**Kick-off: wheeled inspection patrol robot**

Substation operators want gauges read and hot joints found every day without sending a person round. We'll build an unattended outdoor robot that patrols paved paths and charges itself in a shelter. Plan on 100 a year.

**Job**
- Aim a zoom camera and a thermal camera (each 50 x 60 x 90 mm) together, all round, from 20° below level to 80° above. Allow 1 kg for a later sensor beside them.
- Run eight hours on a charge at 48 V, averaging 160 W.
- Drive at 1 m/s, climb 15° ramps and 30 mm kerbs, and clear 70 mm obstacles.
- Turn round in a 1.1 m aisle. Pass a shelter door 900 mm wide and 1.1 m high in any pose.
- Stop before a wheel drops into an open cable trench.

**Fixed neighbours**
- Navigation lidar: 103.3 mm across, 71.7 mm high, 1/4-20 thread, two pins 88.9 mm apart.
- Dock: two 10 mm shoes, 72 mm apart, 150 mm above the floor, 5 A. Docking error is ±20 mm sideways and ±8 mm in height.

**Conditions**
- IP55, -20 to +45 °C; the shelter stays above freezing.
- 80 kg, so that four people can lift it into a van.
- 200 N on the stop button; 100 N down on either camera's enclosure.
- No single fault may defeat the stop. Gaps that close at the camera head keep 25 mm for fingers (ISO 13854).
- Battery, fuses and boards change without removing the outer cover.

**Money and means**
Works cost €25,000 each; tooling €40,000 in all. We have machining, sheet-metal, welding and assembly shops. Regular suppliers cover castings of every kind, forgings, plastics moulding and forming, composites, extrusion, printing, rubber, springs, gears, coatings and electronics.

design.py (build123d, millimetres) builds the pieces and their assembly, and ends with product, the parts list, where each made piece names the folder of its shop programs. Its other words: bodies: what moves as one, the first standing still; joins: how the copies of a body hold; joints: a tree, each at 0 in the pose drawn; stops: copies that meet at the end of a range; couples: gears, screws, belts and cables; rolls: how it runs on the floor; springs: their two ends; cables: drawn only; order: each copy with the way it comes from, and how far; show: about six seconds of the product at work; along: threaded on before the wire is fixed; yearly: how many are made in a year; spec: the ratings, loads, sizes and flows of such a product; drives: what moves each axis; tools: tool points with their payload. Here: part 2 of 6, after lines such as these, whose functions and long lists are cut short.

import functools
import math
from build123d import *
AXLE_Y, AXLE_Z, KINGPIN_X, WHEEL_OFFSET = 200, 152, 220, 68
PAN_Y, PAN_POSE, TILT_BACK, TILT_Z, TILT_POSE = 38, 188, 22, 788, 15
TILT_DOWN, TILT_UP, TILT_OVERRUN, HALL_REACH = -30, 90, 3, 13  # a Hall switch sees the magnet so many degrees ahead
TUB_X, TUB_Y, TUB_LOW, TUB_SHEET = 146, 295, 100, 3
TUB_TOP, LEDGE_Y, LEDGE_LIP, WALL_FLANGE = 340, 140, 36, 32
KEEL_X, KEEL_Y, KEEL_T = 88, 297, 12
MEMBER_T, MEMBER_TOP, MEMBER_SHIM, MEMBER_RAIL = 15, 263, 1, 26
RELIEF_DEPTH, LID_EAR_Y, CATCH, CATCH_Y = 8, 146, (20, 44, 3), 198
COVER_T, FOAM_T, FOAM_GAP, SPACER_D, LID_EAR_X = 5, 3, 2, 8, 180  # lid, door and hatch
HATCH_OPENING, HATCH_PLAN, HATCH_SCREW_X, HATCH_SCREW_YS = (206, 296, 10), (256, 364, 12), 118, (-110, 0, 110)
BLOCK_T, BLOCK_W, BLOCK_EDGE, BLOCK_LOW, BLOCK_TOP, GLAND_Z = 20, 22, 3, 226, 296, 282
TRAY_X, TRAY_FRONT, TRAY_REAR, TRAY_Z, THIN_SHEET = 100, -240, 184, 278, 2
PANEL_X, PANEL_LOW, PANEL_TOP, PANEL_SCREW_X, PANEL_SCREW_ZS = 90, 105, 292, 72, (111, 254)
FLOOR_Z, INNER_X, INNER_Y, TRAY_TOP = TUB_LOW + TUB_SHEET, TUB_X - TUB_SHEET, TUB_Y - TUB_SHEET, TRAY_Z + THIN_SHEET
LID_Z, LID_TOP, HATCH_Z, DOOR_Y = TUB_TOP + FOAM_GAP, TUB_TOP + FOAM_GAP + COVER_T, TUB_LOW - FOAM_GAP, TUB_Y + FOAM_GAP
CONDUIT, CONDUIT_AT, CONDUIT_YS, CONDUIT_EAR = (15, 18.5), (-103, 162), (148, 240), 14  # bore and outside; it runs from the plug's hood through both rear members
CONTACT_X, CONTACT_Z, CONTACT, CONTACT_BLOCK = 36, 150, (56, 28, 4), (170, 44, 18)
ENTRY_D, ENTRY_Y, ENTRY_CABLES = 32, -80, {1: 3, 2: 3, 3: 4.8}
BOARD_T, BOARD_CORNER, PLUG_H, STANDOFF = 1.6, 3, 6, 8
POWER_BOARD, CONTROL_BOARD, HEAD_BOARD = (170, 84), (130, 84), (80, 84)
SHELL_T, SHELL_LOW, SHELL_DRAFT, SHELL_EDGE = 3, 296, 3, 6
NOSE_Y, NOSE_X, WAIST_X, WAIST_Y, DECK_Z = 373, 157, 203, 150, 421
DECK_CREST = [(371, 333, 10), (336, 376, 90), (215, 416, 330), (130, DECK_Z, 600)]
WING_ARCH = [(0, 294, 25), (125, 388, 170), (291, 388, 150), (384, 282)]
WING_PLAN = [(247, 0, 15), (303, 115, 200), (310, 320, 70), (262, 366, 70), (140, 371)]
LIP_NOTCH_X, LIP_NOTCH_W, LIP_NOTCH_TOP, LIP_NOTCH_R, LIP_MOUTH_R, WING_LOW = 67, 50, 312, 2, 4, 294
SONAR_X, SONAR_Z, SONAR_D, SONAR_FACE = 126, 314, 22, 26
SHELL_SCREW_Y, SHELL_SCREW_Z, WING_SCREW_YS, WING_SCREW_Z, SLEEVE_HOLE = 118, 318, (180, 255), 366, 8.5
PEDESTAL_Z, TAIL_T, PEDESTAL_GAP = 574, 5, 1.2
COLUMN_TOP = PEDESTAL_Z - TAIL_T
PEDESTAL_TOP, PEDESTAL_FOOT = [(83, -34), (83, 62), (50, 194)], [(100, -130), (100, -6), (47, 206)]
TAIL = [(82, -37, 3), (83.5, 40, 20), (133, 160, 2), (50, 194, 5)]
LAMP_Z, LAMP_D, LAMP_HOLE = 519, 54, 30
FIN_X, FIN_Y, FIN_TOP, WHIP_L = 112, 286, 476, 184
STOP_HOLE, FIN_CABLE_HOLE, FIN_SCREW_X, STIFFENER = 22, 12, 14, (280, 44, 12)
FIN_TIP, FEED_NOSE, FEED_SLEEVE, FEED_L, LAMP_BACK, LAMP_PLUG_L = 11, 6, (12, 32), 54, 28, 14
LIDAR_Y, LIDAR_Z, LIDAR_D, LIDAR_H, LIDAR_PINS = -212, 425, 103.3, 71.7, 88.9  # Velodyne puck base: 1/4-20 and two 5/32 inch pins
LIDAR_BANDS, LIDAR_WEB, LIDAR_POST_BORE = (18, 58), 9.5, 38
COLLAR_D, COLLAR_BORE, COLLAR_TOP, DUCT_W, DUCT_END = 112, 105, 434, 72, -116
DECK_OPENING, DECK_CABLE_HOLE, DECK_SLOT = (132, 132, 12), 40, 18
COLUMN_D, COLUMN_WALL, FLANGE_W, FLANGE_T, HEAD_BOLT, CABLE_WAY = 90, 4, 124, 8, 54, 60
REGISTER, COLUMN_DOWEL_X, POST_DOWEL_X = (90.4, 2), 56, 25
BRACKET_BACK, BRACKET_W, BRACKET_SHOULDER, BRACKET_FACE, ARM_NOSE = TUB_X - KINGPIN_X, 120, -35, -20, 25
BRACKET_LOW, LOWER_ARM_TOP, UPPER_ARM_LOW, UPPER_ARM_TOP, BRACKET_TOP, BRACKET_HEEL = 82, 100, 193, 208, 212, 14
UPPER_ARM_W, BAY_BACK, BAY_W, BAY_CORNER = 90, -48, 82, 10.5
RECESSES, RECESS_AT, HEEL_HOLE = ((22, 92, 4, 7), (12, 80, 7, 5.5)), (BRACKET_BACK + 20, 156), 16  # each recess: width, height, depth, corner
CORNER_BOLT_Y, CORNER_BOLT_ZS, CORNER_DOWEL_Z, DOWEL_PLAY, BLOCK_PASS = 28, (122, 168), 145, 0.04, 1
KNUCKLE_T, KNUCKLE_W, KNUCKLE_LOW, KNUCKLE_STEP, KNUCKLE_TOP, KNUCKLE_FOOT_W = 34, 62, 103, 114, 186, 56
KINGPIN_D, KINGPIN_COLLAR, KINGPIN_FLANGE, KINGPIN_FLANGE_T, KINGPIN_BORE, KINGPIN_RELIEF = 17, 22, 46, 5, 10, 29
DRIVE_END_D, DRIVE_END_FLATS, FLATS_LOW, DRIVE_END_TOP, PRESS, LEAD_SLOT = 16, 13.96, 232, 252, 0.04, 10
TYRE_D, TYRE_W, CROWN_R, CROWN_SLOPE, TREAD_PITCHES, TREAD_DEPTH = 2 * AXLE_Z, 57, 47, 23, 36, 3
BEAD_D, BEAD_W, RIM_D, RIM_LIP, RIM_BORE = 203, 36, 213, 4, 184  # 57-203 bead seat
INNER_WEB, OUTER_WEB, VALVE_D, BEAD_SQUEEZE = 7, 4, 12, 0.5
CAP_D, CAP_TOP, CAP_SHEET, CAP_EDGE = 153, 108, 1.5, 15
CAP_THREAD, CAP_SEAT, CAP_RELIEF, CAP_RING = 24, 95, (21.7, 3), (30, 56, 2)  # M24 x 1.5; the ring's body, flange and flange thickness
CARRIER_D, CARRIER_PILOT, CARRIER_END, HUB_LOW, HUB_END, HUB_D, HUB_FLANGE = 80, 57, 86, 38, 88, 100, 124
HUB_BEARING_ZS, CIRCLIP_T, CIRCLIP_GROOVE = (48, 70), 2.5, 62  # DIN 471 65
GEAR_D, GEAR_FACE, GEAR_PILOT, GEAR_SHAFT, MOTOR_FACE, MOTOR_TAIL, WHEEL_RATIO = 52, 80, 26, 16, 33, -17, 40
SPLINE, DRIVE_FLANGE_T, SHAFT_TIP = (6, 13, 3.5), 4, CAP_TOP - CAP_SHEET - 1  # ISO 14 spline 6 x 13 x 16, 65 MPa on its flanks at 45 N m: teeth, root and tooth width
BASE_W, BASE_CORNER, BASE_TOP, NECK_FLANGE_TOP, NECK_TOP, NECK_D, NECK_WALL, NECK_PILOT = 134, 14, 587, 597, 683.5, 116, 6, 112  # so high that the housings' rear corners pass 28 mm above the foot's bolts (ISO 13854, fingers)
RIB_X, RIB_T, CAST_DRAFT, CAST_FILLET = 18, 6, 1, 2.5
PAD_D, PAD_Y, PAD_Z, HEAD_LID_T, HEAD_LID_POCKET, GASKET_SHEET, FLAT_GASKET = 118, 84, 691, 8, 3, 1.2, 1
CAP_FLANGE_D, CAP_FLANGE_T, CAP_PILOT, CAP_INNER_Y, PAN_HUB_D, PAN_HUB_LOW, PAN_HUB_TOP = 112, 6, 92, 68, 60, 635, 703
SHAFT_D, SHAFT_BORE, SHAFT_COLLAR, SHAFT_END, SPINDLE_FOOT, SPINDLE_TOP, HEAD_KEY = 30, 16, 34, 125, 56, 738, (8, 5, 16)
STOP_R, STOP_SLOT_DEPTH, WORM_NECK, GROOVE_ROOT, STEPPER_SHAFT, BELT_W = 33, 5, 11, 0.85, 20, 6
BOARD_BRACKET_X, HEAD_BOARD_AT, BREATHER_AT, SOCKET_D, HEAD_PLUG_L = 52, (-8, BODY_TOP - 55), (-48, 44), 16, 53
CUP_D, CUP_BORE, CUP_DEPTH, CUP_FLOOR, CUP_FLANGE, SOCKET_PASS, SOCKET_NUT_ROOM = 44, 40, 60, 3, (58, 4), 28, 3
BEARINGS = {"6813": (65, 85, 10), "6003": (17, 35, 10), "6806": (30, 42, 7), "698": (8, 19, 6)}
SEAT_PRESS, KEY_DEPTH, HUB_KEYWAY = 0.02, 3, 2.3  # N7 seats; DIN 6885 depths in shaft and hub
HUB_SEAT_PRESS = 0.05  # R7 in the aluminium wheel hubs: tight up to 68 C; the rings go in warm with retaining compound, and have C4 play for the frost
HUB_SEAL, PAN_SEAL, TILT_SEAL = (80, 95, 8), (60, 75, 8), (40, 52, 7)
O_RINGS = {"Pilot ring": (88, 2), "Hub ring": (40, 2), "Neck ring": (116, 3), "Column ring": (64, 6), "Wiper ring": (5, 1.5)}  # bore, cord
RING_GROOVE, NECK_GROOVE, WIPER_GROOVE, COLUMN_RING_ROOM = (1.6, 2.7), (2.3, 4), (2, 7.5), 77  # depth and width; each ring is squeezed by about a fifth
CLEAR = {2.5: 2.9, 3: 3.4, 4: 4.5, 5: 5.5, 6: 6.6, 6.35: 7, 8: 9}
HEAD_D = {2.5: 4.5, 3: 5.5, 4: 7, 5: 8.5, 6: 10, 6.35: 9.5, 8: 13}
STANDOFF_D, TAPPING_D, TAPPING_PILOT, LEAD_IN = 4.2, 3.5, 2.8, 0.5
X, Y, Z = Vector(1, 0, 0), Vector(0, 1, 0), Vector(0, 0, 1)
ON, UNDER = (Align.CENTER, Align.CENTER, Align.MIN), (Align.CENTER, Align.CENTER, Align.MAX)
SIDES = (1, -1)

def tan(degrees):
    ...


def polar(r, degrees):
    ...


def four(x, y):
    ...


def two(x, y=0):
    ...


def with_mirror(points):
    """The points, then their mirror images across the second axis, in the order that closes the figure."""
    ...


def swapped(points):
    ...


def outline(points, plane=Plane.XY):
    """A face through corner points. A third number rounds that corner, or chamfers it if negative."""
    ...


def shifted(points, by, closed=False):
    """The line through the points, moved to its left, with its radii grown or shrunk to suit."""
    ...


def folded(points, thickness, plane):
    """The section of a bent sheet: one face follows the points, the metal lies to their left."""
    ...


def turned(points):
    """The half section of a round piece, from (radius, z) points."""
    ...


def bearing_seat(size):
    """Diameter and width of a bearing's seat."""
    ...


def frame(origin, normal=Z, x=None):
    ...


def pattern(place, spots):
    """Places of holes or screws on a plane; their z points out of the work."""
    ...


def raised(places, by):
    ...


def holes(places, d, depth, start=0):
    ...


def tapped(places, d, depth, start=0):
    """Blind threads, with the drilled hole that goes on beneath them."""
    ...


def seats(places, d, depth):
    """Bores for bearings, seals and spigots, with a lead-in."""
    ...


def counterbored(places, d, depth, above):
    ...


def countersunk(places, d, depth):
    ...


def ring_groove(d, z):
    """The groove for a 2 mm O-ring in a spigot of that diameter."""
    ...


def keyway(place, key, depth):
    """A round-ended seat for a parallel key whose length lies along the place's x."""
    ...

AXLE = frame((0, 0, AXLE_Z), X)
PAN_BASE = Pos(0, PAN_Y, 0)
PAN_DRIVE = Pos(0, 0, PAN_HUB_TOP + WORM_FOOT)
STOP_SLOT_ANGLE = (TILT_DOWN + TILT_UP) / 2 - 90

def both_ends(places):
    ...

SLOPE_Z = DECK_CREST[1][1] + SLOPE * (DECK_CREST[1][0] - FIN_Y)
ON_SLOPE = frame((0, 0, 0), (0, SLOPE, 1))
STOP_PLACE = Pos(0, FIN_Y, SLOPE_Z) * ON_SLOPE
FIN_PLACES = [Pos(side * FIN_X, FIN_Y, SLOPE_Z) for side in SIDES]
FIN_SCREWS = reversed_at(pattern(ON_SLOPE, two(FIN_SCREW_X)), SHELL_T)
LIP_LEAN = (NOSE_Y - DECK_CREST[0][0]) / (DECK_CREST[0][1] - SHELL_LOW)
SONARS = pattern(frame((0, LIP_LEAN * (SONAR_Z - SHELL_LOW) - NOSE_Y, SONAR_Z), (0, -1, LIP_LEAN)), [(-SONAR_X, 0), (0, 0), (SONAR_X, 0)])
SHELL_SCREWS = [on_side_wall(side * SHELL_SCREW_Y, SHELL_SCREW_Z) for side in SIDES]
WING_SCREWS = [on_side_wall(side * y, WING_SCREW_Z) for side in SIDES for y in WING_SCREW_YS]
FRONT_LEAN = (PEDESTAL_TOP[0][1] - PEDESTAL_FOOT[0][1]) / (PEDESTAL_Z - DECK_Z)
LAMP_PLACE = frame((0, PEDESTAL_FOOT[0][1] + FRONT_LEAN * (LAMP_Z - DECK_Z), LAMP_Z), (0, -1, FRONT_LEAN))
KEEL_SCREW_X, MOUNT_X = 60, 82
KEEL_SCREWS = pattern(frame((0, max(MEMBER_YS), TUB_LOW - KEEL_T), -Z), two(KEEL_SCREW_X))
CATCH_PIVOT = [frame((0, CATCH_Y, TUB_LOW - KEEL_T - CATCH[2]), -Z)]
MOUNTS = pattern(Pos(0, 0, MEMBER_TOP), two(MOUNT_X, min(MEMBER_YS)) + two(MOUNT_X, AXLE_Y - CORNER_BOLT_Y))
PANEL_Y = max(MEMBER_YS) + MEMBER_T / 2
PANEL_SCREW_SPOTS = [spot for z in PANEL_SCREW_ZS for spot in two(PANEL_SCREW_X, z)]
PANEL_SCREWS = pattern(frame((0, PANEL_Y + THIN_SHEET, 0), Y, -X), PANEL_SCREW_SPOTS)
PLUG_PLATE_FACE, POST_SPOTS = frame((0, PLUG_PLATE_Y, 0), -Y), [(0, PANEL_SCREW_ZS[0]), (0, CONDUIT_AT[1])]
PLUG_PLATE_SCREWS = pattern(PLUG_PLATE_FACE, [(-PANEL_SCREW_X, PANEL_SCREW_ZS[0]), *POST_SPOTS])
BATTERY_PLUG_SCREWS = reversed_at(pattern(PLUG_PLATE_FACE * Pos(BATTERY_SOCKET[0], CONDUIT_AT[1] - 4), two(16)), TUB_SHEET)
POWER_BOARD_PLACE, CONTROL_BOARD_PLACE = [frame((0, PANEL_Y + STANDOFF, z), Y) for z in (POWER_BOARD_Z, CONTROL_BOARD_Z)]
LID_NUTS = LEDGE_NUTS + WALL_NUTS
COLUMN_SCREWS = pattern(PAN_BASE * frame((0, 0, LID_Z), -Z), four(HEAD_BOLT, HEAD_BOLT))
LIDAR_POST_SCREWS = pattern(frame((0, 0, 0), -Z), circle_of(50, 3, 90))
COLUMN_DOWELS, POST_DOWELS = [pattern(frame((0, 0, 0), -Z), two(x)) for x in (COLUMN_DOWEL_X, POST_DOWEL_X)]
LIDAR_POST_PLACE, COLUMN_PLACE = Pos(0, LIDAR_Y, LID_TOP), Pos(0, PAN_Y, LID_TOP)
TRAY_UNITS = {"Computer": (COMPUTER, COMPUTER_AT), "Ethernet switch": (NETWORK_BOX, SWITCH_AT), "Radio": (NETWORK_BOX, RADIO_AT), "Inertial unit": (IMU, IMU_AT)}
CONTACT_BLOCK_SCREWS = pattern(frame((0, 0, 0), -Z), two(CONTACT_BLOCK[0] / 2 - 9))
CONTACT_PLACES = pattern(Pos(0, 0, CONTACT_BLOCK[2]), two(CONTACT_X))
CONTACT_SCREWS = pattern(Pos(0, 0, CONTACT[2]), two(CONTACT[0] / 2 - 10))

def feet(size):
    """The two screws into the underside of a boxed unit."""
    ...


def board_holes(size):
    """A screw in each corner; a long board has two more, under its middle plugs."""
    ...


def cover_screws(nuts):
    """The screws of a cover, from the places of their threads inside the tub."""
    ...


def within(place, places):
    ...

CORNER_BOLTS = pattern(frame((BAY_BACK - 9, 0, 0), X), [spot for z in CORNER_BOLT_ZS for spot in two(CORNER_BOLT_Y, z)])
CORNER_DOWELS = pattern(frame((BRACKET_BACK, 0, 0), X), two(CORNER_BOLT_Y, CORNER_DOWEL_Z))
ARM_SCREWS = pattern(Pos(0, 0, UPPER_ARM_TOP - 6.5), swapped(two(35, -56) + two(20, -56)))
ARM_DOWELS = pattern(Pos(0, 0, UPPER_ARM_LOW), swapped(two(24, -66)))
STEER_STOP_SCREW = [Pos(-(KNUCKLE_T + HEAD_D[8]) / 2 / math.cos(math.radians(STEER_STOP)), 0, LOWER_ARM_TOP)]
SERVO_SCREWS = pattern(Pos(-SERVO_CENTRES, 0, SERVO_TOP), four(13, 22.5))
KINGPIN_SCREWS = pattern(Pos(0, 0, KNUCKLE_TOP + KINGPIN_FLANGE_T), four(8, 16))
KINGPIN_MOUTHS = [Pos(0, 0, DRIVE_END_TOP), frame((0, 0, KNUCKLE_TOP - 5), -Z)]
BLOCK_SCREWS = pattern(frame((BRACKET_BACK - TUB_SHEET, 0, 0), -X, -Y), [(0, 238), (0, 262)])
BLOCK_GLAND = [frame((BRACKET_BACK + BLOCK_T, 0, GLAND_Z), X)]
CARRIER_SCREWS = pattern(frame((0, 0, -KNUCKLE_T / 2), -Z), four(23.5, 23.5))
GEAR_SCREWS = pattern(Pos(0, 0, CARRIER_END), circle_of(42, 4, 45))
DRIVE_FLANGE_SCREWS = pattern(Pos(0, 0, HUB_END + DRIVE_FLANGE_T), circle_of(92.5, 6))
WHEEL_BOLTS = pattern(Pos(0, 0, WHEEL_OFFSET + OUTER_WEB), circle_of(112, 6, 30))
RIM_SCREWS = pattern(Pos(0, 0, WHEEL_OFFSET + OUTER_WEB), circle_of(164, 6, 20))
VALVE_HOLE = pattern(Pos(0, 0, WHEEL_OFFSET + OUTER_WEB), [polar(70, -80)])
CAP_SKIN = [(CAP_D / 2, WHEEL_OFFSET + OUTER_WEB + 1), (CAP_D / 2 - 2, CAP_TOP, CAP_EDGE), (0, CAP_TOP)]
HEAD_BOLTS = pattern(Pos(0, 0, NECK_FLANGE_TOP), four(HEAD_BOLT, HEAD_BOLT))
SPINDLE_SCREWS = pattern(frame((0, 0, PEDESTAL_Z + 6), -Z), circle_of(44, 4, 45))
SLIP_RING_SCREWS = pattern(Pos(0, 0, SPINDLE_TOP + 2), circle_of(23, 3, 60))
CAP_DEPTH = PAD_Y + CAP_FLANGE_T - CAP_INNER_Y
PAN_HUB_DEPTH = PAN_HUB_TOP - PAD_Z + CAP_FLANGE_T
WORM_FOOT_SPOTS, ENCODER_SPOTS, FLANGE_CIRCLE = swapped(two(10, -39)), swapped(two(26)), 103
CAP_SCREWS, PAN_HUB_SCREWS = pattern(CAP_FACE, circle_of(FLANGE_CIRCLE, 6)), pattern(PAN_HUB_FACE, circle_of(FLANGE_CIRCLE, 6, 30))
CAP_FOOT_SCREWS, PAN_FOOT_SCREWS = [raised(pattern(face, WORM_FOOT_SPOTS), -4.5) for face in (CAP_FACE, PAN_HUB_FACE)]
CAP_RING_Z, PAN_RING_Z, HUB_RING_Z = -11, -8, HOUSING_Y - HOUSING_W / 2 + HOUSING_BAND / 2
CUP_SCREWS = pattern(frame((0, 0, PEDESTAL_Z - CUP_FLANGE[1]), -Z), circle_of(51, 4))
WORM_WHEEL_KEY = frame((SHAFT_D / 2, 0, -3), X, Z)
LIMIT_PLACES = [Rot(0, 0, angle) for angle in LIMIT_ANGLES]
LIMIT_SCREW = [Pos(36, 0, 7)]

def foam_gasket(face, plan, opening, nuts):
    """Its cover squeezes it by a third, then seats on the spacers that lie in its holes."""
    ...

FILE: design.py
def make_cross_member():
    half, window_low, window_top = INNER_X - MEMBER_SHIM, FLOOR_Z + 20, MEMBER_TOP - 19
    window = [(10, window_low, 15), (half - MEMBER_RAIL, window_low, 15), (half - MEMBER_RAIL, max(CORNER_BOLT_ZS) + 14, 15), (half - MEMBER_RAIL / 2, max(CORNER_BOLT_ZS) + 30, 15), (half - MEMBER_RAIL / 2, window_top, 15), (10, window_top, 15)]
    with BuildPart() as member:
        with BuildSketch(Plane.XZ):
            add(outline(with_mirror([(half, FLOOR_Z, -4), (half, MEMBER_TOP, 8)])))
            for side in SIDES:
                add(outline([(side * x, *rest) for x, *rest in window]), mode=Mode.SUBTRACT)
        extrude(amount=MEMBER_T / 2, both=True)
        tapped([frame((side * half, 0, z), side * X) for side in SIDES for z in CORNER_BOLT_ZS], 8, 18)
        holes([frame((side * half, 0, CORNER_DOWEL_Z), side * X) for side in SIDES], 6 + DOWEL_PLAY, 11)
        tapped(pattern(frame((0, 0, FLOOR_Z), -Z), two(KEEL_SCREW_X)), 5, 12)
        tapped(pattern(Pos(0, 0, MEMBER_TOP), two(MOUNT_X)), 5, 12)
        holes(pattern(frame((0, MEMBER_T / 2, 0), Y, -X), PANEL_SCREW_SPOTS + POST_SPOTS), 4, MEMBER_T)
    return member.part


def make_member_shim():
    """Fills the gap between a cross member and the wall. It is also cut 0.5 and 1.5 thick, and picked to suit the welded tub."""
    face = frame((INNER_X, 0, 0), X)
    with BuildPart() as shim:
        extrude(outline(with_mirror([(MEMBER_T / 2, FLOOR_Z + 6, 2), (MEMBER_T / 2, MEMBER_TOP, 2)]), Plane(face)), -MEMBER_SHIM)
        holes(pattern(face, [(0, z) for z in CORNER_BOLT_ZS]), CLEAR[8], MEMBER_SHIM)
        holes(pattern(face, [(0, CORNER_DOWEL_Z)]), CLEAR[6], MEMBER_SHIM)
    return shim.part


def make_keel():
    """A skid under each end of the floor."""
    inner = HATCH_PLAN[1] / 2 + 2
    with BuildPart() as keel:
        with BuildSketch(Plane((0, (inner + KEEL_Y) / 2, TUB_LOW))):
            RectangleRounded(2 * KEEL_X, KEEL_Y - inner, 2)
        extrude(amount=-KEEL_T)
        countersunk(KEEL_SCREWS, 5, KEEL_T)
        holes(CATCH_PIVOT, 5, KEEL_T, CATCH[2])
    return keel.part


LID_PLAN = [(TUB_X, -TUB_Y, 4), (TUB_X, -LID_EAR_Y, 6), (LID_EAR_X, -LID_EAR_Y, 8), (LID_EAR_X, LID_EAR_Y, 8), (TUB_X, LID_EAR_Y, 6), (TUB_X, TUB_Y, 4)]


def make_lid():
    with BuildPart() as lid:
        extrude(outline(with_mirror(LID_PLAN), Plane.XY.offset(LID_Z)), COVER_T)
        holes(cover_screws(LID_NUTS), CLEAR[5], COVER_T)
        holes(COLUMN_SCREWS, CLEAR[6], COVER_T)
        holes(within(LIDAR_POST_PLACE, LIDAR_POST_SCREWS), CLEAR[5], COVER_T, -COVER_T)
        holes(within(COLUMN_PLACE, COLUMN_DOWELS), 5, COVER_T, -COVER_T)
        holes(within(LIDAR_POST_PLACE, POST_DOWELS), 4, COVER_T, -COVER_T)
        holes([Pos(0, ENTRY_Y, LID_TOP)], ENTRY_D, COVER_T)
        holes([COLUMN_PLACE], CABLE_WAY, COVER_T)
    return lid.part


def make_lid_gasket():
    return foam_gasket(Pos(0, 0, TUB_TOP), outline(with_mirror(LID_PLAN)), (2 * (INNER_X - 8), 2 * (TUB_Y - WALL_FLANGE), 10), LID_NUTS)


def make_gland_block():
    with BuildPart() as block:
        extrude(outline([(BRACKET_BACK, BLOCK_LOW), (BRACKET_BACK + BLOCK_T, BLOCK_LOW, 8), (BRACKET_BACK + BLOCK_T, BLOCK_TOP, 4), (BRACKET_BACK, BLOCK_TOP)], Plane.XZ), BLOCK_W / 2, both=True)
        fillet([edge for cheek in block.faces().filter_by(Axis.Y) for edge in cheek.edges().sort_by(Axis.X)[1:]], BLOCK_EDGE)
        holes(BLOCK_GLAND, 12, BLOCK_T)
        tapped(BLOCK_SCREWS, 4, 10, TUB_SHEET)
    return block.part


def make_tray():
    section = [(-TRAY_X, TRAY_Z + 14), (-TRAY_X, TRAY_Z, 2 * THIN_SHEET), (TRAY_X, TRAY_Z, 2 * THIN_SHEET), (TRAY_X, TRAY_Z + 14)]
    with BuildPart() as tray:
        extrude(folded(section, THIN_SHEET, Plane.XZ.offset(-TRAY_REAR)), TRAY_REAR - TRAY_FRONT)
        holes(raised(MOUNTS, TRAY_TOP - MEMBER_TOP), CLEAR[5], THIN_SHEET)
        for size, at in TRAY_UNITS.values():
            holes(within(Pos(*at, TRAY_Z), feet(size)), CLEAR[4], THIN_SHEET)
    return tray.part


def make_board_panel():
    """Its ear holds the end of the battery's conduit."""
    x, z = CONDUIT_AT
    ear = [(-PANEL_X, z + CONDUIT_EAR, 2), (x - CONDUIT_EAR, z + CONDUIT_EAR, 10), (x - CONDUIT_EAR, z - CONDUIT_EAR, 10), (-PANEL_X, z - CONDUIT_EAR, 2)]
    with BuildPart() as panel:
        extrude(outline(with_mirror([(PANEL_X, PANEL_LOW, 3), (PANEL_X, PANEL_TOP, 5)])[:3] + ear + [(-PANEL_X, PANEL_LOW, 3)], Plane.XZ.offset(-PANEL_Y)), -THIN_SHEET)
        holes([frame((x, PANEL_Y, z), -Y)], CONDUIT[1] + 0.5, THIN_SHEET)
        holes(PANEL_SCREWS, CLEAR[4], THIN_SHEET)
        holes(pattern(POWER_BOARD_PLACE, board_holes(POWER_BOARD)) + pattern(CONTROL_BOARD_PLACE, board_holes(CONTROL_BOARD)), STANDOFF_D, STANDOFF)
    return panel.part


def make_plug_plate():
    """Spans the cross member's window behind the battery, and carries the battery's plug."""
    left, top = CONDUIT_AT[0] - 23, CONDUIT_AT[1] + CONDUIT_EAR
    with BuildPart() as plate:
        extrude(outline([(left, PANEL_LOW, 3), (8, PANEL_LOW, 3), (8, top, 3), (left, top, 3)], Plane(PLUG_PLATE_FACE)), -TUB_SHEET)
        holes(PLUG_PLATE_SCREWS + BATTERY_PLUG_SCREWS, CLEAR[4], TUB_SHEET)
        holes(pattern(PLUG_PLATE_FACE, [CONDUIT_AT]), CONDUIT[1] + 1, TUB_SHEET)
    return plate.part


def make_contact_block():
    with BuildPart() as block:
        with BuildSketch():
            RectangleRounded(*CONTACT_BLOCK[:2], 6)
        extrude(amount=CONTACT_BLOCK[2])
        holes(CONTACT_PLACES, 10, CONTACT_BLOCK[2])
        tapped([screw for place in CONTACT_PLACES for screw in within(place, CONTACT_SCREWS)], 4, 9, CONTACT[2])
        tapped(CONTACT_BLOCK_SCREWS, 5, 12)
    return block.part


def make_charging_contact():
    """Its lead is soldered to its back."""
    with BuildPart() as contact:
        with BuildSketch():
            RectangleRounded(*CONTACT[:2], 5)
        extrude(amount=CONTACT[2])
        countersunk(CONTACT_SCREWS, 4, CONTACT[2])
    return contact.part


def bare_board(size):
    with BuildPart() as board:
        with BuildSketch():
            RectangleRounded(*size, BOARD_CORNER)
        extrude(amount=BOARD_T)
        holes(pattern(Pos(0, 0, BOARD_T), board_holes(size)), 3.2, BOARD_T)
    return board.part


def make_power_board():
    return bare_board(POWER_BOARD)


def make_controller_board():
    return bare_board(CONTROL_BOARD)


def make_head_board():
    return bare_board(HEAD_BOARD)


def make_column_tube():
    with BuildPart() as tube:
        with BuildSketch():
            Circle(COLUMN_D / 2)
            Circle(COLUMN_D / 2 - COLUMN_WALL, mode=Mode.SUBTRACT)
        extrude(amount=COLUMN_TOP - LID_TOP - 2 * (FLANGE_T - REGISTER[1]))
    return tube.part


def make_column_flange():
    """The tube stands in its register; two dowels clock it to the lid or to the head."""
    with BuildPart() as flange:
        with BuildSketch():
            RectangleRounded(FLANGE_W + 2, FLANGE_W + 2, 10)
            Circle(CABLE_WAY / 2, mode=Mode.SUBTRACT)
        extrude(amount=FLANGE_T)
        holes(pattern(Pos(0, 0, FLANGE_T), four(HEAD_BOLT, HEAD_BOLT)), 6, FLANGE_T)
        holes([Pos(0, 0, FLANGE_T)], *REGISTER)
        holes(COLUMN_DOWELS, 5 + DOWEL_PLAY, FLANGE_T)
    return flange.part


def make_lidar_post():
    top = LIDAR_Z - LID_TOP
    with BuildPart() as post:
        revolve(turned([(LIDAR_POST_BORE / 2, 0), (31, 0, -0.5), (31, top - 9, 2), (50, top - 9, -0.5), (50, top, -0.5), (CLEAR[6.35] / 2, top), (CLEAR[6.35] / 2, top - LIDAR_WEB), (LIDAR_POST_BORE / 2, top - LIDAR_WEB)]), Axis.Z)
        tapped(LIDAR_POST_SCREWS, 5, 12)
        holes(POST_DOWELS, 4 + DOWEL_PLAY, 9)
        holes(pattern(Pos(0, 0, top), two(LIDAR_PINS / 2)), 4, 9)
    return post.part


# ---------------------------------------------------------------- shell
@functools.cache
def side_walls(inset):
    """What lies between the shell's two drafted side walls."""
    below, end = 40, NOSE_Y + 40
    half = [(WAIST_X - (WAIST_X - NOSE_X) * (end - WAIST_Y) / (NOSE_Y - WAIST_Y), end), (WAIST_X, WAIST_Y, 150)]
    plan = with_mirror([(half[0][0], -end), (WAIST_X, -WAIST_Y, 150), half[1], half[0]])
    with BuildPart() as walls:
        extrude(outline(shifted(plan, inset / math.cos(math.radians(SHELL_DRAFT)) - below * tan(SHELL_DRAFT), True), Plane.XY.offset(SHELL_LOW - below)), 220, taper=SHELL_DRAFT)
    return walls.part


@functools.cache
def deck_body(inset, low=SHELL_LOW):
    """The deck as one solid, so far inside its outer skin."""
    crest = shifted(with_mirror([(NOSE_Y + LIP_LEAN * (SHELL_LOW - low), low), *DECK_CREST]), inset)
    crest = [(crest[0][0], low), *crest[1:-1], (crest[-1][0], low)]
    with BuildPart() as body:
        extrude(outline(crest, Plane.YZ), WAIST_X + 20, both=True)
        add(side_walls(inset), mode=Mode.INTERSECT)
        fillet([edge for edge in body.edges() if edge.bounding_box().size.X < NOSE_X and edge.bounding_box().min.Z > low + 1 or 10 < edge.bounding_box().size.Z < 50 and abs(edge.center().Y) > NOSE_Y - 10], SHELL_EDGE - inset)
    return body.part


def make_deck():
    with BuildPart() as deck:
        add(deck_body(0))
        add(deck_body(SHELL_T, SHELL_LOW - 5), mode=Mode.SUBTRACT)
        with BuildSketch(Plane.XY.offset(DECK_Z + 5)):
            with Locations((0, PAN_Y)):
                RectangleRounded(*DECK_OPENING)
            with Locations((0, LIDAR_Y)):
                Circle(COLLAR_BORE / 2)
            with Locations((0, ENTRY_Y)):
                Circle(DECK_CABLE_HOLE / 2)
            with Locations((0, (LIDAR_Y + ENTRY_Y) / 2)):
                Rectangle(DECK_SLOT, ENTRY_Y - LIDAR_Y)  # under the duct; the shell passes the lidar's lead here
        extrude(amount=-40, mode=Mode.SUBTRACT)
        with BuildSketch(frame((0, -NOSE_Y - 2, 0), -Y)):
            with Locations(*two(LIP_NOTCH_X)):
                add(outline(with_mirror([(LIP_NOTCH_W, SHELL_LOW - 5), (LIP_NOTCH_W, SHELL_LOW), (LIP_NOTCH_W / 2, SHELL_LOW, LIP_MOUTH_R), (LIP_NOTCH_W / 2, LIP_NOTCH_TOP, LIP_NOTCH_R)])))
        extrude(amount=-10, mode=Mode.SUBTRACT)
        holes(both_ends(SONARS), SONAR_D, SHELL_T + 2, -1)
        holes(both_ends(SHELL_SCREWS + WING_SCREWS), SLEEVE_HOLE, SHELL_T + 2, -1)
        holes([screw for fin in FIN_PLACES for screw in within(fin, FIN_SCREWS)], CLEAR[4], SHELL_T + 2, -1)
        holes([fin * ON_SLOPE for fin in FIN_PLACES], FIN_CABLE_HOLE, SHELL_T + 2, -1)
        holes([STOP_PLACE], STOP_HOLE + 0.4, SHELL_T + 2, -1)
    return deck.part


def make_deck_stiffener():
    """A channel under the stop button and both fins; it leads a blow on the button toward the deck's side walls."""
    length, width, depth = STIFFENER
    with BuildPart() as stiffener:
        extrude(folded(with_mirror([(width / 2, -depth), (width / 2, 0, 2 * THIN_SHEET)]), THIN_SHEET, Plane.YZ), length / 2, both=True)
        holes([Pos()], STOP_HOLE + 0.4, THIN_SHEET)
        for fin in pattern(Pos(), two(FIN_X)):
            holes([fin], FIN_CABLE_HOLE, THIN_SHEET)
            holes(pattern(fin, two(FIN_SCREW_X)), CLEAR[4], THIN_SHEET)
    return stiffener.part


@functools.cache
def wing_body(inset, reach=340):
    """Both arches of one side as a solid, so far inside their skin."""
    arch = shifted(with_mirror(WING_ARCH[::-1]), inset)
    with BuildPart() as body:
        extrude(outline([*arch, (arch[-1][0], 265), (arch[0][0], 265)], Plane.YZ), reach)
        add(side_walls(-inset), mode=Mode.SUBTRACT)
        fillet([edge for edge in body.edges() if edge.bounding_box().max.X < WAIST_X + 10 and edge.bounding_box().min.Z > 270], SHELL_EDGE - inset)
    return body.part


def wing_plan():
    return outline(swapped(with_mirror(swapped(WING_PLAN[::-1]))), Plane.XY.offset(WING_LOW))


def make_wing():
    """Front and rear fender of one side, with a flange that lies on the deck's side wall."""
    with BuildPart() as wing:
        add(wing_body(0))
        add(wing_body(SHELL_T, 350), mode=Mode.SUBTRACT)
        extrude(wing_plan(), 100, mode=Mode.INTERSECT)
        holes(SHELL_SCREWS + WING_SCREWS, SLEEVE_HOLE, SHELL_T + 2, -SHELL_T - 1)
    return wing.part


def pedestal_wall(end):
    """The front (-1) or rear (1) half of the cover round the column: three facets of one bent sheet, trimmed to the deck."""
    def plan(z):
        return [tuple(b + (a - b) * (PEDESTAL_Z - z) / (PEDESTAL_Z - DECK_Z) for a, b in zip(p, q)) for p, q in zip(PEDESTAL_FOOT, PEDESTAL_TOP)]

    low, high = DECK_Z - 20, PEDESTAL_Z + 20
    rings = [[Vector(*spot, z) for spot in with_mirror(plan(z))] for z in (low, high)]
    facets = [Face(Wire.make_polygon([rings[0][k - 1], rings[0][k], rings[1][k], rings[1][k - 1]])) for k in range(6)]
    crease = [Vector(*plan(z)[1], z) for z in (low, high)]
    inward = [(Vector(*plan(low)[k], low) - crease[0]).normalized() for k in (0, 2)]
    with BuildPart() as body:
        add(Solid(Shell(facets + [Face(Wire.make_polygon(ring)) for ring in rings])))
        fillet([edge for edge in body.edges() if edge.bounding_box().size.Z > 100 and abs(edge.center().Y - PAN_Y) > 60], 2 * THIN_SHEET)
    skin = Shell([face for face in body.faces() if face.bounding_box().size.Z > 100 and (face.center().Y - crease[0].Y - 40) * end > 0])
    seam = Plane(crease[0], z_dir=X.cross(crease[1] - crease[0]) * -end).offset(THIN_SHEET * tan(inward[0].get_angle(-inward[1]) / 2))
    for waste in (Pos(0, 0, PEDESTAL_GAP) * deck_body(0), Solid.make_box(600, 600, 100, Plane((-300, -300, COLUMN_TOP))), Solid.make_box(800, 800, 50, seam.offset(-50)).translate(-400 * (seam.x_dir + seam.y_dir))):
        skin = Shell((skin - waste).faces())
    return Solid.thicken(skin, -THIN_SHEET)


def make_pedestal_front():
    with BuildPart() as front:
        add(pedestal_wall(-1))
        holes([LAMP_PLACE], LAMP_HOLE + 0.4, THIN_SHEET)
        with Locations(LAMP_PLACE * Pos(0, (COLLAR_TOP + 2 - LAMP_Z) * math.hypot(1, FRONT_LEAN) - 15, 0)):
            Box(DUCT_W + 4, 30, 3 * THIN_SHEET, mode=Mode.SUBTRACT)
    return front.part


def make_pedestal_left():
    """The rear of the pedestal is too deep for the brake in one piece: its halves meet in a seam down the back."""
    with BuildPart() as half:
        add(pedestal_wall(1))
        split(bisect_by=Plane.YZ)
    return half.part


def make_pedestal_right():
    with BuildPart() as half:
        add(make_pedestal_left())
        mirror(about=Plane.YZ, mode=Mode.REPLACE)
    return half.part


def make_tail_plate():
    """The pedestal's top, clamped between column and head; it runs out into a delta tail."""
    with BuildPart() as tail:
        extrude(outline(with_mirror(TAIL), Plane.XY.offset(PEDESTAL_Z)), -TAIL_T)
        holes(within(PAN_BASE, HEAD_BOLTS), CLEAR[6], TAIL_T, NECK_FLANGE_TOP - PEDESTAL_Z)
        holes([PAN_BASE * Pos(0, 0, PEDESTAL_Z)], COLUMN_RING_ROOM, TAIL_T)
        holes(within(PAN_BASE * Pos(0, 0, COLUMN_TOP), COLUMN_DOWELS), CLEAR[5], TAIL_T)
    return tail.part


def make_antenna_fin():
    """The radome over an antenna's feed and sleeve; the whip clamps its tip."""
    top = FIN_TOP - SLOPE_Z
    with BuildPart() as fin:
        revolve(turned([(0, -15), (24, -15), (21, top - 26, 45), (4.5, top), (0, top)]), Axis.Z)
        revolve(turned([(0, -15), (21.5, -15), (18.5, top - 29, 20), (7, top - FIN_TIP), (0, top - FIN_TIP)]), Axis.Z, mode=Mode.SUBTRACT)
        for side in SIDES:
            with Locations(ON_SLOPE * Pos(side * 16, 0, 0)):
                Box(11, 10, 15, align=ON)
        split(bisect_by=Plane(ON_SLOPE))
        holes(FIN_SCREWS, TAPPING_PILOT, 13, SHELL_T)
        holes([Pos(0, 0, top)], FEED_NOSE + 0.4, FIN_TIP)
    return fin.part

def make_lidar_collar():
    """The black ring round the lidar's foot, with the duct that leads its cable into the pedestal."""
    with BuildPart() as collar:
        for ring, duct, top, mode in ((COLLAR_D, DUCT_W, COLLAR_TOP, Mode.ADD), (COLLAR_BORE, DUCT_W - 5, COLLAR_TOP - 2, Mode.SUBTRACT)):
            with Locations((0, LIDAR_Y, COLLAR_TOP)):
                Cylinder(ring / 2, 45, align=UNDER, mode=mode)
            with Locations((0, (LIDAR_Y + DUCT_END) / 2, top)):
                Box(duct, DUCT_END - LIDAR_Y, 40, align=UNDER, mode=mode)
        holes([Pos(0, LIDAR_Y, COLLAR_TOP)], COLLAR_BORE, 45)
        add(deck_body(0), mode=Mode.SUBTRACT)
    return collar.part


# ---------------------------------------------------------------- corner
def arm_plan(width):
    """A corner's arm from above: two flanks run from the shoulders to the nose round the kingpin."""
    shoulder = Vector(BRACKET_SHOULDER, BRACKET_W / 2)
    touch = Vector(polar(ARM_NOSE, math.degrees(math.atan2(shoulder.Y, shoulder.X) - math.acos(ARM_NOSE / shoulder.length))))
    at = lambda y: shoulder.X + (touch.X - shoulder.X) * (shoulder.Y - y) / (shoulder.Y - touch.Y)
    return [(BRACKET_BACK, -width / 2), (at(width / 2), -width / 2), (at(0), 0, ARM_NOSE), (at(width / 2), width / 2), (BRACKET_BACK, width / 2)]


def make_corner_bracket():
    """Upright and lower arm in one block; the bay behind the kingpin lets the motor's tail swing.
    The heel bores of one side lie in line: a 15 mm steel bar through them is the handle, sling point and tow point."""
    seat, width = bearing_seat("6003")
    with BuildPart() as bracket:
        extrude(outline(arm_plan(BRACKET_W), Plane.XY.offset(BRACKET_LOW)), BRACKET_TOP - BRACKET_LOW)
        fillet(bracket.edges().filter_by(Axis.Y).group_by(Axis.Z)[0], BRACKET_HEEL)
        with Locations((BRACKET_FACE + 50, 0, LOWER_ARM_TOP)):
            Box(100, BRACKET_W, BRACKET_TOP, align=ON, mode=Mode.SUBTRACT)
        extrude(outline(with_mirror([(BAY_W / 2, LOWER_ARM_TOP, BAY_CORNER), (BAY_W / 2, BRACKET_TOP)]), Plane.YZ.offset(BAY_BACK)), 50, mode=Mode.SUBTRACT)
        with Locations((0, 0, UPPER_ARM_LOW)):
            Box(200, UPPER_ARM_W + 1, 30, align=ON, mode=Mode.SUBTRACT)
        for side in SIDES:
            for across, height, depth, corner in RECESSES:
                with BuildSketch(frame((RECESS_AT[0], side * BRACKET_W / 2, RECESS_AT[1]), side * Y)):
                    RectangleRounded(across, height, corner)
                extrude(amount=-depth, mode=Mode.SUBTRACT)
        holes([frame((BRACKET_BACK + BRACKET_HEEL, BRACKET_W / 2, BRACKET_LOW + BRACKET_HEEL), Y)], HEEL_HOLE, BRACKET_W)
        counterbored(CORNER_BOLTS, 8, 17, 9)
        holes(CORNER_DOWELS, 6, BAY_BACK - BRACKET_BACK, BRACKET_BACK - BAY_BACK)
        tapped(ARM_SCREWS, 6, 13, ARM_SCREWS[0].position.Z - UPPER_ARM_LOW)
        holes(ARM_DOWELS, 5, 9)
        holes(STEER_STOP_SCREW, 8, LOWER_ARM_TOP - BRACKET_LOW)  # its head stops the knuckle both ways
        seats([Pos(0, 0, LOWER_ARM_TOP)], seat, width)
        holes([Pos(0, 0, LOWER_ARM_TOP)], KINGPIN_RELIEF, LOWER_ARM_TOP - BRACKET_LOW)
    return bracket.part


def make_upper_arm():
    """Its notch lets it lift off the kingpin past the gland block."""
    seat, width = bearing_seat("6003")
    thickness, underside = UPPER_ARM_TOP - UPPER_ARM_LOW, [frame((0, 0, UPPER_ARM_LOW), -Z)]
    with BuildPart() as arm:
        extrude(outline([(x + 0.5 * (x == BRACKET_BACK), *rest) for x, *rest in arm_plan(UPPER_ARM_W)], Plane.XY.offset(UPPER_ARM_LOW)), thickness)
        with BuildSketch(Plane((BRACKET_BACK, 0, UPPER_ARM_LOW))):
            RectangleRounded(2 * (BLOCK_T + BLOCK_PASS + 2), BLOCK_W + 2 * BLOCK_PASS, 5.5)
        extrude(amount=thickness, mode=Mode.SUBTRACT)
        seats(underside, seat, width)
        holes(underside, KINGPIN_RELIEF, thickness)
        counterbored(ARM_SCREWS, 6, thickness, 6.5)
        holes(ARM_DOWELS, 5 + DOWEL_PLAY, thickness, -thickness)
        holes(SERVO_SCREWS, 4, thickness, SERVO_SCREWS[0].position.Z - UPPER_ARM_TOP)
    return arm.part


def make_knuckle():
    shape = with_mirror([(KNUCKLE_FOOT_W / 2, KNUCKLE_LOW), (KNUCKLE_FOOT_W / 2, KNUCKLE_STEP - 3, 6.5), (KNUCKLE_W / 2, KNUCKLE_STEP), (KNUCKLE_W / 2, KNUCKLE_TOP, -8)])
    outer_face, top = [AXLE * Pos(0, 0, KNUCKLE_T / 2) * Rot(0, 0, 90)], [Pos(0, 0, KNUCKLE_TOP)]
    with BuildPart() as knuckle:
        extrude(outline(shape, Plane.YZ), KNUCKLE_T / 2, both=True)
        holes(outer_face, GEAR_D + 1, KNUCKLE_T)
        seats(outer_face, CARRIER_PILOT, 3.5)
        holes(within(AXLE, CARRIER_SCREWS), CLEAR[5], KNUCKLE_T)
        seats(top, KINGPIN_D, KNUCKLE_TOP - KNUCKLE_LOW)
        with Locations((KNUCKLE_T / 2, 0, AXLE_Z)):
            Box(KNUCKLE_T, LEAD_SLOT, KNUCKLE_TOP, align=ON, mode=Mode.SUBTRACT)  # the motor slides in with its lead upright; carrier and kingpin close the slot
        tapped(KINGPIN_SCREWS, 4, 8.2, KINGPIN_FLANGE_T)
    return knuckle.part


def make_upper_kingpin():
    """It is threaded over the wheel motor's lead, which turns in a bush at its mouth; the servo's clamping hub closes on its two flats."""
    r, flange_top, journal_top = (KINGPIN_D - 0.02) / 2, KNUCKLE_TOP + KINGPIN_FLANGE_T, UPPER_ARM_LOW + BEARINGS["6003"][2] + 1
    profile = [(KINGPIN_BORE / 2, KNUCKLE_TOP - 5), (r, KNUCKLE_TOP - 5, -0.5), (r, KNUCKLE_TOP), (KINGPIN_FLANGE / 2, KNUCKLE_TOP), (KINGPIN_FLANGE / 2, flange_top), (KINGPIN_COLLAR / 2, flange_top), (KINGPIN_COLLAR / 2, UPPER_ARM_LOW),
               (KINGPIN_D / 2, UPPER_ARM_LOW), (KINGPIN_D / 2, journal_top), (DRIVE_END_D / 2, journal_top + 1), (DRIVE_END_D / 2, DRIVE_END_TOP, -0.5), (KINGPIN_BORE / 2, DRIVE_END_TOP)]
    with BuildPart() as pin:
        revolve(turned(profile), Axis.Z)
        with Locations(*[(side * (DRIVE_END_FLATS / 2 + 5), 0, FLATS_LOW) for side in SIDES]):
            Box(10, 20, 30, align=ON, mode=Mode.SUBTRACT)
        with Locations(*[(side * (KNUCKLE_T / 2 + 4.5), 0, KNUCKLE_TOP) for side in SIDES]):
            Box(10, KINGPIN_FLANGE, KINGPIN_FLANGE_T, align=ON, mode=Mode.SUBTRACT)
        countersunk(KINGPIN_SCREWS, 4, KINGPIN_FLANGE_T)
        seats(KINGPIN_MOUTHS, KINGPIN_BORE, LEAD_IN)
    return pin.part


def make_lower_kingpin():
    r, low, top = KINGPIN_D / 2, LOWER_ARM_TOP - BEARINGS["6003"][2], KNUCKLE_LOW + 15
    with BuildPart() as pin:
        revolve(turned([(0, low), (r, low, -0.8), (r, LOWER_ARM_TOP + 0.4), (KINGPIN_COLLAR / 2, LOWER_ARM_TOP + 0.4), (KINGPIN_COLLAR / 2, KNUCKLE_LOW), (r + PRESS / 2, KNUCKLE_LOW), (r + PRESS / 2, top, -0.8), (0, top)]), Axis.Z)
    return pin.part


def make_carrier():
    """The stub axle: the gearmotor lies inside it, the hub's bearings and seal run on it."""
    journal, face, bore = BEARINGS["6813"][0] / 2, KNUCKLE_T / 2, (GEAR_D + 1) / 2
    groove = HUB_BEARING_ZS[1] + BEARINGS["6813"][2]
    profile = [(bore, face - 3), ((CARRIER_PILOT - 0.04) / 2, face - 3, -0.5), ((CARRIER_PILOT - 0.04) / 2, face), (CARRIER_D / 2, face, -0.5), (CARRIER_D / 2, HUB_BEARING_ZS[0] - 2, -1), (journal + 3, HUB_BEARING_ZS[0] - 2), (journal + 3, HUB_BEARING_ZS[0]),
               (journal, HUB_BEARING_ZS[0]), (journal, groove), (CIRCLIP_GROOVE / 2, groove), (CIRCLIP_GROOVE / 2, groove + CIRCLIP_T + 0.15), (journal, groove + CIRCLIP_T + 0.15), (journal, CARRIER_END, -0.8),
               (GEAR_PILOT / 2, CARRIER_END), (GEAR_PILOT / 2, GEAR_FACE, -0.5), (bore, GEAR_FACE)]
    with BuildPart() as carrier:
        revolve(turned(profile), Axis.Z)
        tapped(CARRIER_SCREWS, 5, 13, KNUCKLE_T)
        countersunk(GEAR_SCREWS, 4, CARRIER_END - GEAR_FACE)
    return carrier.part


def make_hub():
    seat, width = BEARINGS["6813"][1] - HUB_SEAT_PRESS, BEARINGS["6813"][2]
    flange_top, seal_top, r = WHEEL_OFFSET - INNER_WEB, HUB_LOW + HUB_SEAL[2], (HUB_D - 0.06) / 2
    profile = [(HUB_SEAL[1] / 2, HUB_LOW, -0.6), (52, HUB_LOW, -0.5), (52, HUB_LOW + 3), (HUB_FLANGE / 2, HUB_LOW + 9), (HUB_FLANGE / 2, flange_top, -0.5), (r, flange_top), (r, HUB_END, -0.8), (seat / 2, HUB_END, -0.5),
               (seat / 2, HUB_BEARING_ZS[1]), (seat / 2 - 2.5, HUB_BEARING_ZS[1]), (seat / 2 - 2.5, HUB_BEARING_ZS[0] + width), (seat / 2, HUB_BEARING_ZS[0] + width), (seat / 2, seal_top, -0.5), (HUB_SEAL[1] / 2, seal_top)]
    with BuildPart() as hub:
        revolve(turned(profile), Axis.Z)
        tapped(WHEEL_BOLTS, 6, 11, INNER_WEB + OUTER_WEB)
        tapped(DRIVE_FLANGE_SCREWS, 4, 9, DRIVE_FLANGE_T)
    return hub.part


def spline_section(play=0):
    """The wheel drive's spline: the hub's, or with play the shaft's."""
    teeth, root, width = SPLINE
    with BuildSketch() as section:
        Circle(root / 2 - play)
        with PolarLocations(root / 2, teeth):
            Rectangle(root / 2, width - play)
        Circle(GEAR_SHAFT / 2 - play, mode=Mode.INTERSECT)
    return section.sketch


def make_drive_flange():
    """The shaft floats in its spline and passes torque only. The hub cap's ring screws onto the boss and seats on its shoulder."""
    pilot, disc_top, bore, r, (relief, width) = (BEARINGS["6813"][1] - 0.1) / 2, HUB_END + DRIVE_FLANGE_T, SPLINE[1] / 2, CAP_THREAD / 2, CAP_RELIEF
    boss = [(14, disc_top, 2), (14, CAP_SEAT), (relief / 2, CAP_SEAT), (relief / 2, CAP_SEAT + width), (r, CAP_SEAT + width), (r, SHAFT_TIP, -1), (bore, SHAFT_TIP)]
    with BuildPart() as flange:
        revolve(turned([(bore, HUB_END - 1.2, -0.5), (pilot, HUB_END - 1.2, -0.3), (pilot, HUB_END), (HUB_D / 2, HUB_END), (HUB_D / 2, disc_top, -0.5), *boss]), Axis.Z)
        extrude(spline_section(), SHAFT_TIP, mode=Mode.SUBTRACT)
        holes(DRIVE_FLANGE_SCREWS, CLEAR[4], DRIVE_FLANGE_T)
    return flange.part


def rim_half(side, web):
    """One half of the split rim: web, bead seat and lip."""
    profile = [(HUB_D / 2, 0, -0.5), (BEAD_D / 2, 0, -0.8), (BEAD_D / 2, BEAD_W / 2), (RIM_D / 2, BEAD_W / 2, -0.8), (RIM_D / 2, BEAD_W / 2 + RIM_LIP, 1.5), (RIM_BORE / 2, BEAD_W / 2 + RIM_LIP, -1), (RIM_BORE / 2, web, 4), (HUB_D / 2, web, -0.5)]
    with BuildPart() as rim:
        revolve(turned([(p[0], WHEEL_OFFSET + side * p[1], *p[2:]) for p in profile]), Axis.Z)
        holes(WHEEL_BOLTS, CLEAR[6], INNER_WEB + OUTER_WEB)
        holes(RIM_SCREWS, CLEAR[5] if side > 0 else 5, INNER_WEB + OUTER_WEB)
        holes(VALVE_HOLE, VALVE_D, INNER_WEB + OUTER_WEB)
    return rim.part


def make_inner_rim():
    return rim_half(-1, INNER_WEB)


def make_outer_rim():
    return rim_half(1, OUTER_WEB)


def make_hub_cap():
    with BuildPart() as cap:
        revolve(folded(CAP_SKIN, CAP_SHEET, Plane.XZ), Axis.Z)
    return cap.part


def make_cap_ring():
    """Bonded into the hub cap with epoxy; it takes thread lock as it goes onto the drive flange."""
    (body, flange, thickness), top = CAP_RING, CAP_TOP - CAP_SHEET
    with BuildPart() as ring:
        revolve(turned([(CAP_THREAD / 2, CAP_SEAT), (body / 2, CAP_SEAT, -0.5), (body / 2, top - thickness, 1), (flange / 2, top - thickness, -0.5), (flange / 2, top), (CAP_THREAD / 2, top)]), Axis.Z)
    return ring.part


def tyre_section(depth):
    """The tyre's half section, so far under its tread. The rim halves stretch and pinch its beads."""
    bead, half, shoulder = BEAD_W / 2 + BEAD_SQUEEZE, TYRE_W / 2, TYRE_W / 2 - 1 - 0.8 * depth
    crown = TYRE_D / 2 - CROWN_R + (CROWN_R - depth) / math.cos(math.radians(CROWN_SLOPE))
    wall = [(bead, BEAD_D / 2 - BEAD_SQUEEZE), (bead, RIM_D / 2 + 0.5), (half - 5, RIM_D / 2 + 1, 2), (half + 0.5 - depth / 3, 124, 30), (shoulder, crown - shoulder * tan(CROWN_SLOPE), 12 - depth), (0, crown, CROWN_R - depth)]
    return turned(swapped(with_mirror(wall)))


def make_tyre():
    """57-203 scooter tyre: a chain of arrows between two rows of siped blocks, and blocks on the shoulders."""
    step, end, edge = 360 / TREAD_PITCHES, math.pi * TYRE_D / TREAD_PITCHES / 2, TYRE_W / 2 + 2
    arrow = with_mirror([(0, end + 2.5), (6.5, end - 5), (3.5, end - 8), (3.5, 1.5 - end), (0, 4 - end)])
    block = [(9.5, 1.5 - end), (6.5, 4.5 - end), (6.5, end - 9.5), (9.5, end - 6), (9.5, end - 2), (19.5, end - 2), (19.5, 0.6), (12, 0.6), (12, -0.6), (19.5, -0.6), (19.5, 1.5 - end)]
    shoulder = [(21.5, 2), (21.5, 2 * end - 2), (edge, 2 * end - 2), (edge, 2)]
    with BuildPart() as tread:
        for shape in [arrow] + [[(side * a, b) for a, b in row] for row in (block, shoulder) for side in SIDES]:
            extrude(outline(swapped(shape), Plane.YZ.offset(TYRE_D / 2 - 19)), 22)
        add(Solid.revolve(tyre_section(0), 4 * step, Axis.Z).rotate(Axis.Z, -2 * step), mode=Mode.INTERSECT)
    with BuildPart() as pitch:
        add(Solid.revolve(tyre_section(TREAD_DEPTH), 5 * step, Axis.Z).rotate(Axis.Z, -2.5 * step))
        with PolarLocations(0, 3, -step, 3 * step):
            add(tread.part)
        add(Solid.make_cylinder(TYRE_D, 2 * edge, Plane.XY.offset(-edge).rotated((0, 0, -0.2 * step)), step), mode=Mode.INTERSECT)
    skin = pitch.faces() - pitch.faces().filter_by(GeomType.PLANE).sort_by(SortBy.AREA)[-2:]
    return Solid(Shell([Rot(0, 0, k * step) * face for k in range(TREAD_PITCHES) for face in skin]))


# ---------------------------------------------------------------- head
def make_base_plate():
    with BuildPart() as plate:
        with BuildSketch(Plane.XY.offset(PEDESTAL_Z)):
            RectangleRounded(BASE_W, BASE_W, BASE_CORNER)
        extrude(amount=BASE_TOP - PEDESTAL_Z)
        with Locations((0, 0, BASE_TOP)):
            Cylinder((NECK_PILOT - 0.1) / 2, 2, align=ON)
        seats([Pos(0, 0, BASE_TOP + 2)], SPINDLE_FOOT, 4)
        with BuildSketch(Plane.XY.offset(BASE_TOP)):
            Circle(O_RINGS["Neck ring"][0] / 2 + NECK_GROOVE[1])
            Circle(O_RINGS["Neck ring"][0] / 2, mode=Mode.SUBTRACT)
        extrude(amount=-NECK_GROOVE[0], mode=Mode.SUBTRACT)
        seats([frame((0, 0, PEDESTAL_Z), -Z)], SOCKET_PASS, BASE_TOP - PEDESTAL_Z)  # the wired socket passes here
        tapped(CUP_SCREWS, 3, 7, CUP_FLANGE[1])
        holes(HEAD_BOLTS, CLEAR[6], NECK_FLANGE_TOP - PEDESTAL_Z)
        counterbored(SPINDLE_SCREWS, 5, 8, 6)
        holes(within(Pos(0, 0, PEDESTAL_Z), COLUMN_DOWELS), 5, 7)
    return plate.part


def make_socket_cup():
    """Hangs under the base plate and holds the service loop of the slip ring's leads. The socket is soldered in the open, dropped into the floor, and held by a nut."""
    (flange, thickness), low, hole = CUP_FLANGE, PEDESTAL_Z - CUP_DEPTH, (SOCKET_D + 0.5) / 2
    with BuildPart() as cup:
        revolve(turned([(hole, low), (CUP_D / 2, low, -1), (CUP_D / 2, PEDESTAL_Z - thickness), (flange / 2, PEDESTAL_Z - thickness, -0.5), (flange / 2, PEDESTAL_Z),
                        (CUP_BORE / 2, PEDESTAL_Z, -0.5), (CUP_BORE / 2, low + CUP_FLOOR, 1), (hole, low + CUP_FLOOR)]), Axis.Z)
        holes(CUP_SCREWS, CLEAR[3], thickness)
    return cup.part


def neck_outside(stock=0):
    """The ribbed bell, with so much stock on its foot and its top."""
    low, top, r = BASE_TOP - stock, NECK_TOP + stock, NECK_D / 2
    with BuildPart() as neck:
        with BuildSketch(Plane.XY.offset(NECK_FLANGE_TOP)):
            RectangleRounded(BASE_W - 0.4, BASE_W - 0.4, BASE_CORNER)
        extrude(amount=low - NECK_FLANGE_TOP, taper=-CAST_DRAFT)
        revolve(turned([(0, BASE_TOP), (r + 6, BASE_TOP), (r + 6, NECK_FLANGE_TOP), (r + 2, NECK_FLANGE_TOP, CAST_FILLET), (r, NECK_TOP - 5, 6), (r - 5 - stock, top), (0, top)]), Axis.Z)
        for angle in range(0, 360, 90):
            for side in SIDES:
                root, tip = Plane.XY.offset(NECK_FLANGE_TOP).rotated((0, 0, angle)), Plane.XY.offset(NECK_TOP - 8).rotated((0, 0, angle))
                loft([outline([(side * RIB_X + a * half, b) for a, b in ((-1, 45), (1, 45), (1, reach), (-1, reach))], plane) for plane, half, reach in ((root, RIB_T / 2 + 0.5, BASE_W / 2 - 1.5), (tip, RIB_T / 2 - 0.5, r - 3))], ruled=True)
    return neck.part


def neck_room(stock=0):
    low, roof, inner = BASE_TOP - stock, NECK_TOP - PAN_SEAL[2] - 2.5, NECK_D / 2 - NECK_WALL
    with BuildPart() as room:
        revolve(turned([(0, low), (inner + tan(CAST_DRAFT) * (roof - low), low), (inner, roof, 5), (0, roof)]), Axis.Z)
    return room.part


def make_neck():
    with BuildPart() as neck:
        add(neck_outside())
        add(neck_room(), mode=Mode.SUBTRACT)
        seats([Pos(0, 0, NECK_TOP)], PAN_SEAL[1], PAN_SEAL[2])
        holes([Pos(0, 0, NECK_TOP)], PAN_SEAL[0] + 6, 15)
        seats([frame((0, 0, BASE_TOP), -Z)], NECK_PILOT, 3)
        holes(HEAD_BOLTS, CLEAR[6], NECK_FLANGE_TOP - BASE_TOP)
    return neck.part


def make_pan_spindle():
    """The nut on its top, at 25 N m, clamps worm wheel, encoder rotor, both inner rings and the sleeve between them to the collar; no ball carries that force."""
    r, foot, shoulder = SHAFT_D / 2, BASE_TOP - 2, PAN_HUB_LOW + 1
    with BuildPart() as spindle:
        revolve(turned([(SHAFT_BORE / 2, foot, -1), ((SPINDLE_FOOT - 0.04) / 2, foot, -0.5), ((SPINDLE_FOOT - 0.04) / 2, foot + 15, -0.5), (SHAFT_COLLAR / 2, foot + 15), (SHAFT_COLLAR / 2, shoulder), (r, shoulder), (r, SPINDLE_TOP, -1), (SHAFT_BORE / 2, SPINDLE_TOP)]), Axis.Z)
        keyway(PAN_DRIVE * WORM_WHEEL_KEY, HEAD_KEY, KEY_DEPTH)
        holes(SPINDLE_SCREWS, 5, 15, foot - SPINDLE_SCREWS[0].position.Z)
        tapped(SLIP_RING_SCREWS, 2.5, 5, 2)
    return spindle.part


def make_pan_sleeve():
    """Between the inner rings, faced to the measured distance of the hub's shoulders. The hub's bore keeps it in line until the spindle comes."""
    (seat, width), bore = bearing_seat("6806"), SHAFT_D / 2 + 0.05
    low, top, r = PAN_HUB_LOW + 1 + width, PAN_HUB_TOP - width, round(seat) / 2 - 2.5
    with BuildPart() as sleeve:
        revolve(turned([(bore, low, -0.3), (r, low, SHAFT_COLLAR / 2 - r), (r, top, SHAFT_COLLAR / 2 - r), (bore, top, -0.3)]), Axis.Z)
    return sleeve.part


def make_pan_hub():
    """z = 0 is the face that carries the worm bracket and the encoder."""
    (seat, width), low, pad, pilot = bearing_seat("6806"), PAN_HUB_LOW - PAN_HUB_TOP, PAD_Z - PAN_HUB_TOP, (CAP_PILOT - 0.06) / 2
    profile = [(seat / 2, 0, -0.4), (pilot, 0, -0.8), (pilot, pad), (CAP_FLANGE_D / 2, pad), (CAP_FLANGE_D / 2, -PAN_HUB_DEPTH, -0.5), (PAN_HUB_D / 2, -PAN_HUB_DEPTH), (PAN_HUB_D / 2, low, -1.5), (seat / 2, low, -0.4),
               (seat / 2, low + 1 + width), (seat / 2 - 2, low + 1 + width), (seat / 2 - 2, -width), (seat / 2, -width)]
    with BuildPart() as hub:
        revolve(turned(profile), Axis.Z)
        ring_groove(CAP_PILOT, PAN_RING_Z)
        countersunk(PAN_HUB_SCREWS, 4, CAP_FLANGE_T)
        counterbored(PAN_FOOT_SCREWS, 4, PAN_HUB_DEPTH, 4.5)
        tapped(pattern(Pos(), ENCODER_SPOTS), 3, 7)
    return hub.part


def tilt_cap():
    """z = 0 is the inner face. The arc slot in the outer face stops a screw head on the housing's hub."""
    (seat, width), pad, pilot = bearing_seat("6806"), CAP_INNER_Y - PAD_Y, (CAP_PILOT - 0.06) / 2
    profile = [(seat / 2, 0, -0.4), (pilot, 0, -0.8), (pilot, pad), (CAP_FLANGE_D / 2, pad), (CAP_FLANGE_D / 2, -CAP_DEPTH, -1), (TILT_SEAL[1] / 2, -CAP_DEPTH, -0.4),
               (TILT_SEAL[1] / 2, TILT_SEAL[2] - CAP_DEPTH), (seat / 2 - 2, TILT_SEAL[2] - CAP_DEPTH), (seat / 2 - 2, -width), (seat / 2, -width)]
    sweep = TILT_UP - TILT_DOWN + 2 * TILT_OVERRUN - math.degrees(1 / STOP_R)
    with BuildPart() as cap:
        revolve(turned(profile), Axis.Z)
        ring_groove(CAP_PILOT, CAP_RING_Z)
        countersunk(CAP_SCREWS, 4, CAP_FLANGE_T)
        with BuildSketch(Plane.XY.offset(-CAP_DEPTH)):
            SlotArc(Edge.make_three_point_arc(*[polar(STOP_R, STOP_SLOT_ANGLE + k * sweep / 2) for k in (-1, 0, 1)]), HEAD_D[4] + 1)
        extrude(amount=STOP_SLOT_DEPTH, mode=Mode.SUBTRACT)
    return cap.part


def make_drive_cap():
    with BuildPart() as cap:
        add(tilt_cap())
        counterbored(CAP_FOOT_SCREWS, 4, CAP_DEPTH, 4.5)
        tapped(pattern(Pos(), ENCODER_SPOTS), 3, 7)
    return cap.part


def make_idle_cap():
    with BuildPart() as cap:
        add(tilt_cap())
        tapped([place * LIMIT_SCREW[0] for place in LIMIT_PLACES], 3, 7, LIMIT_SCREW[0].position.Z)
    return cap.part
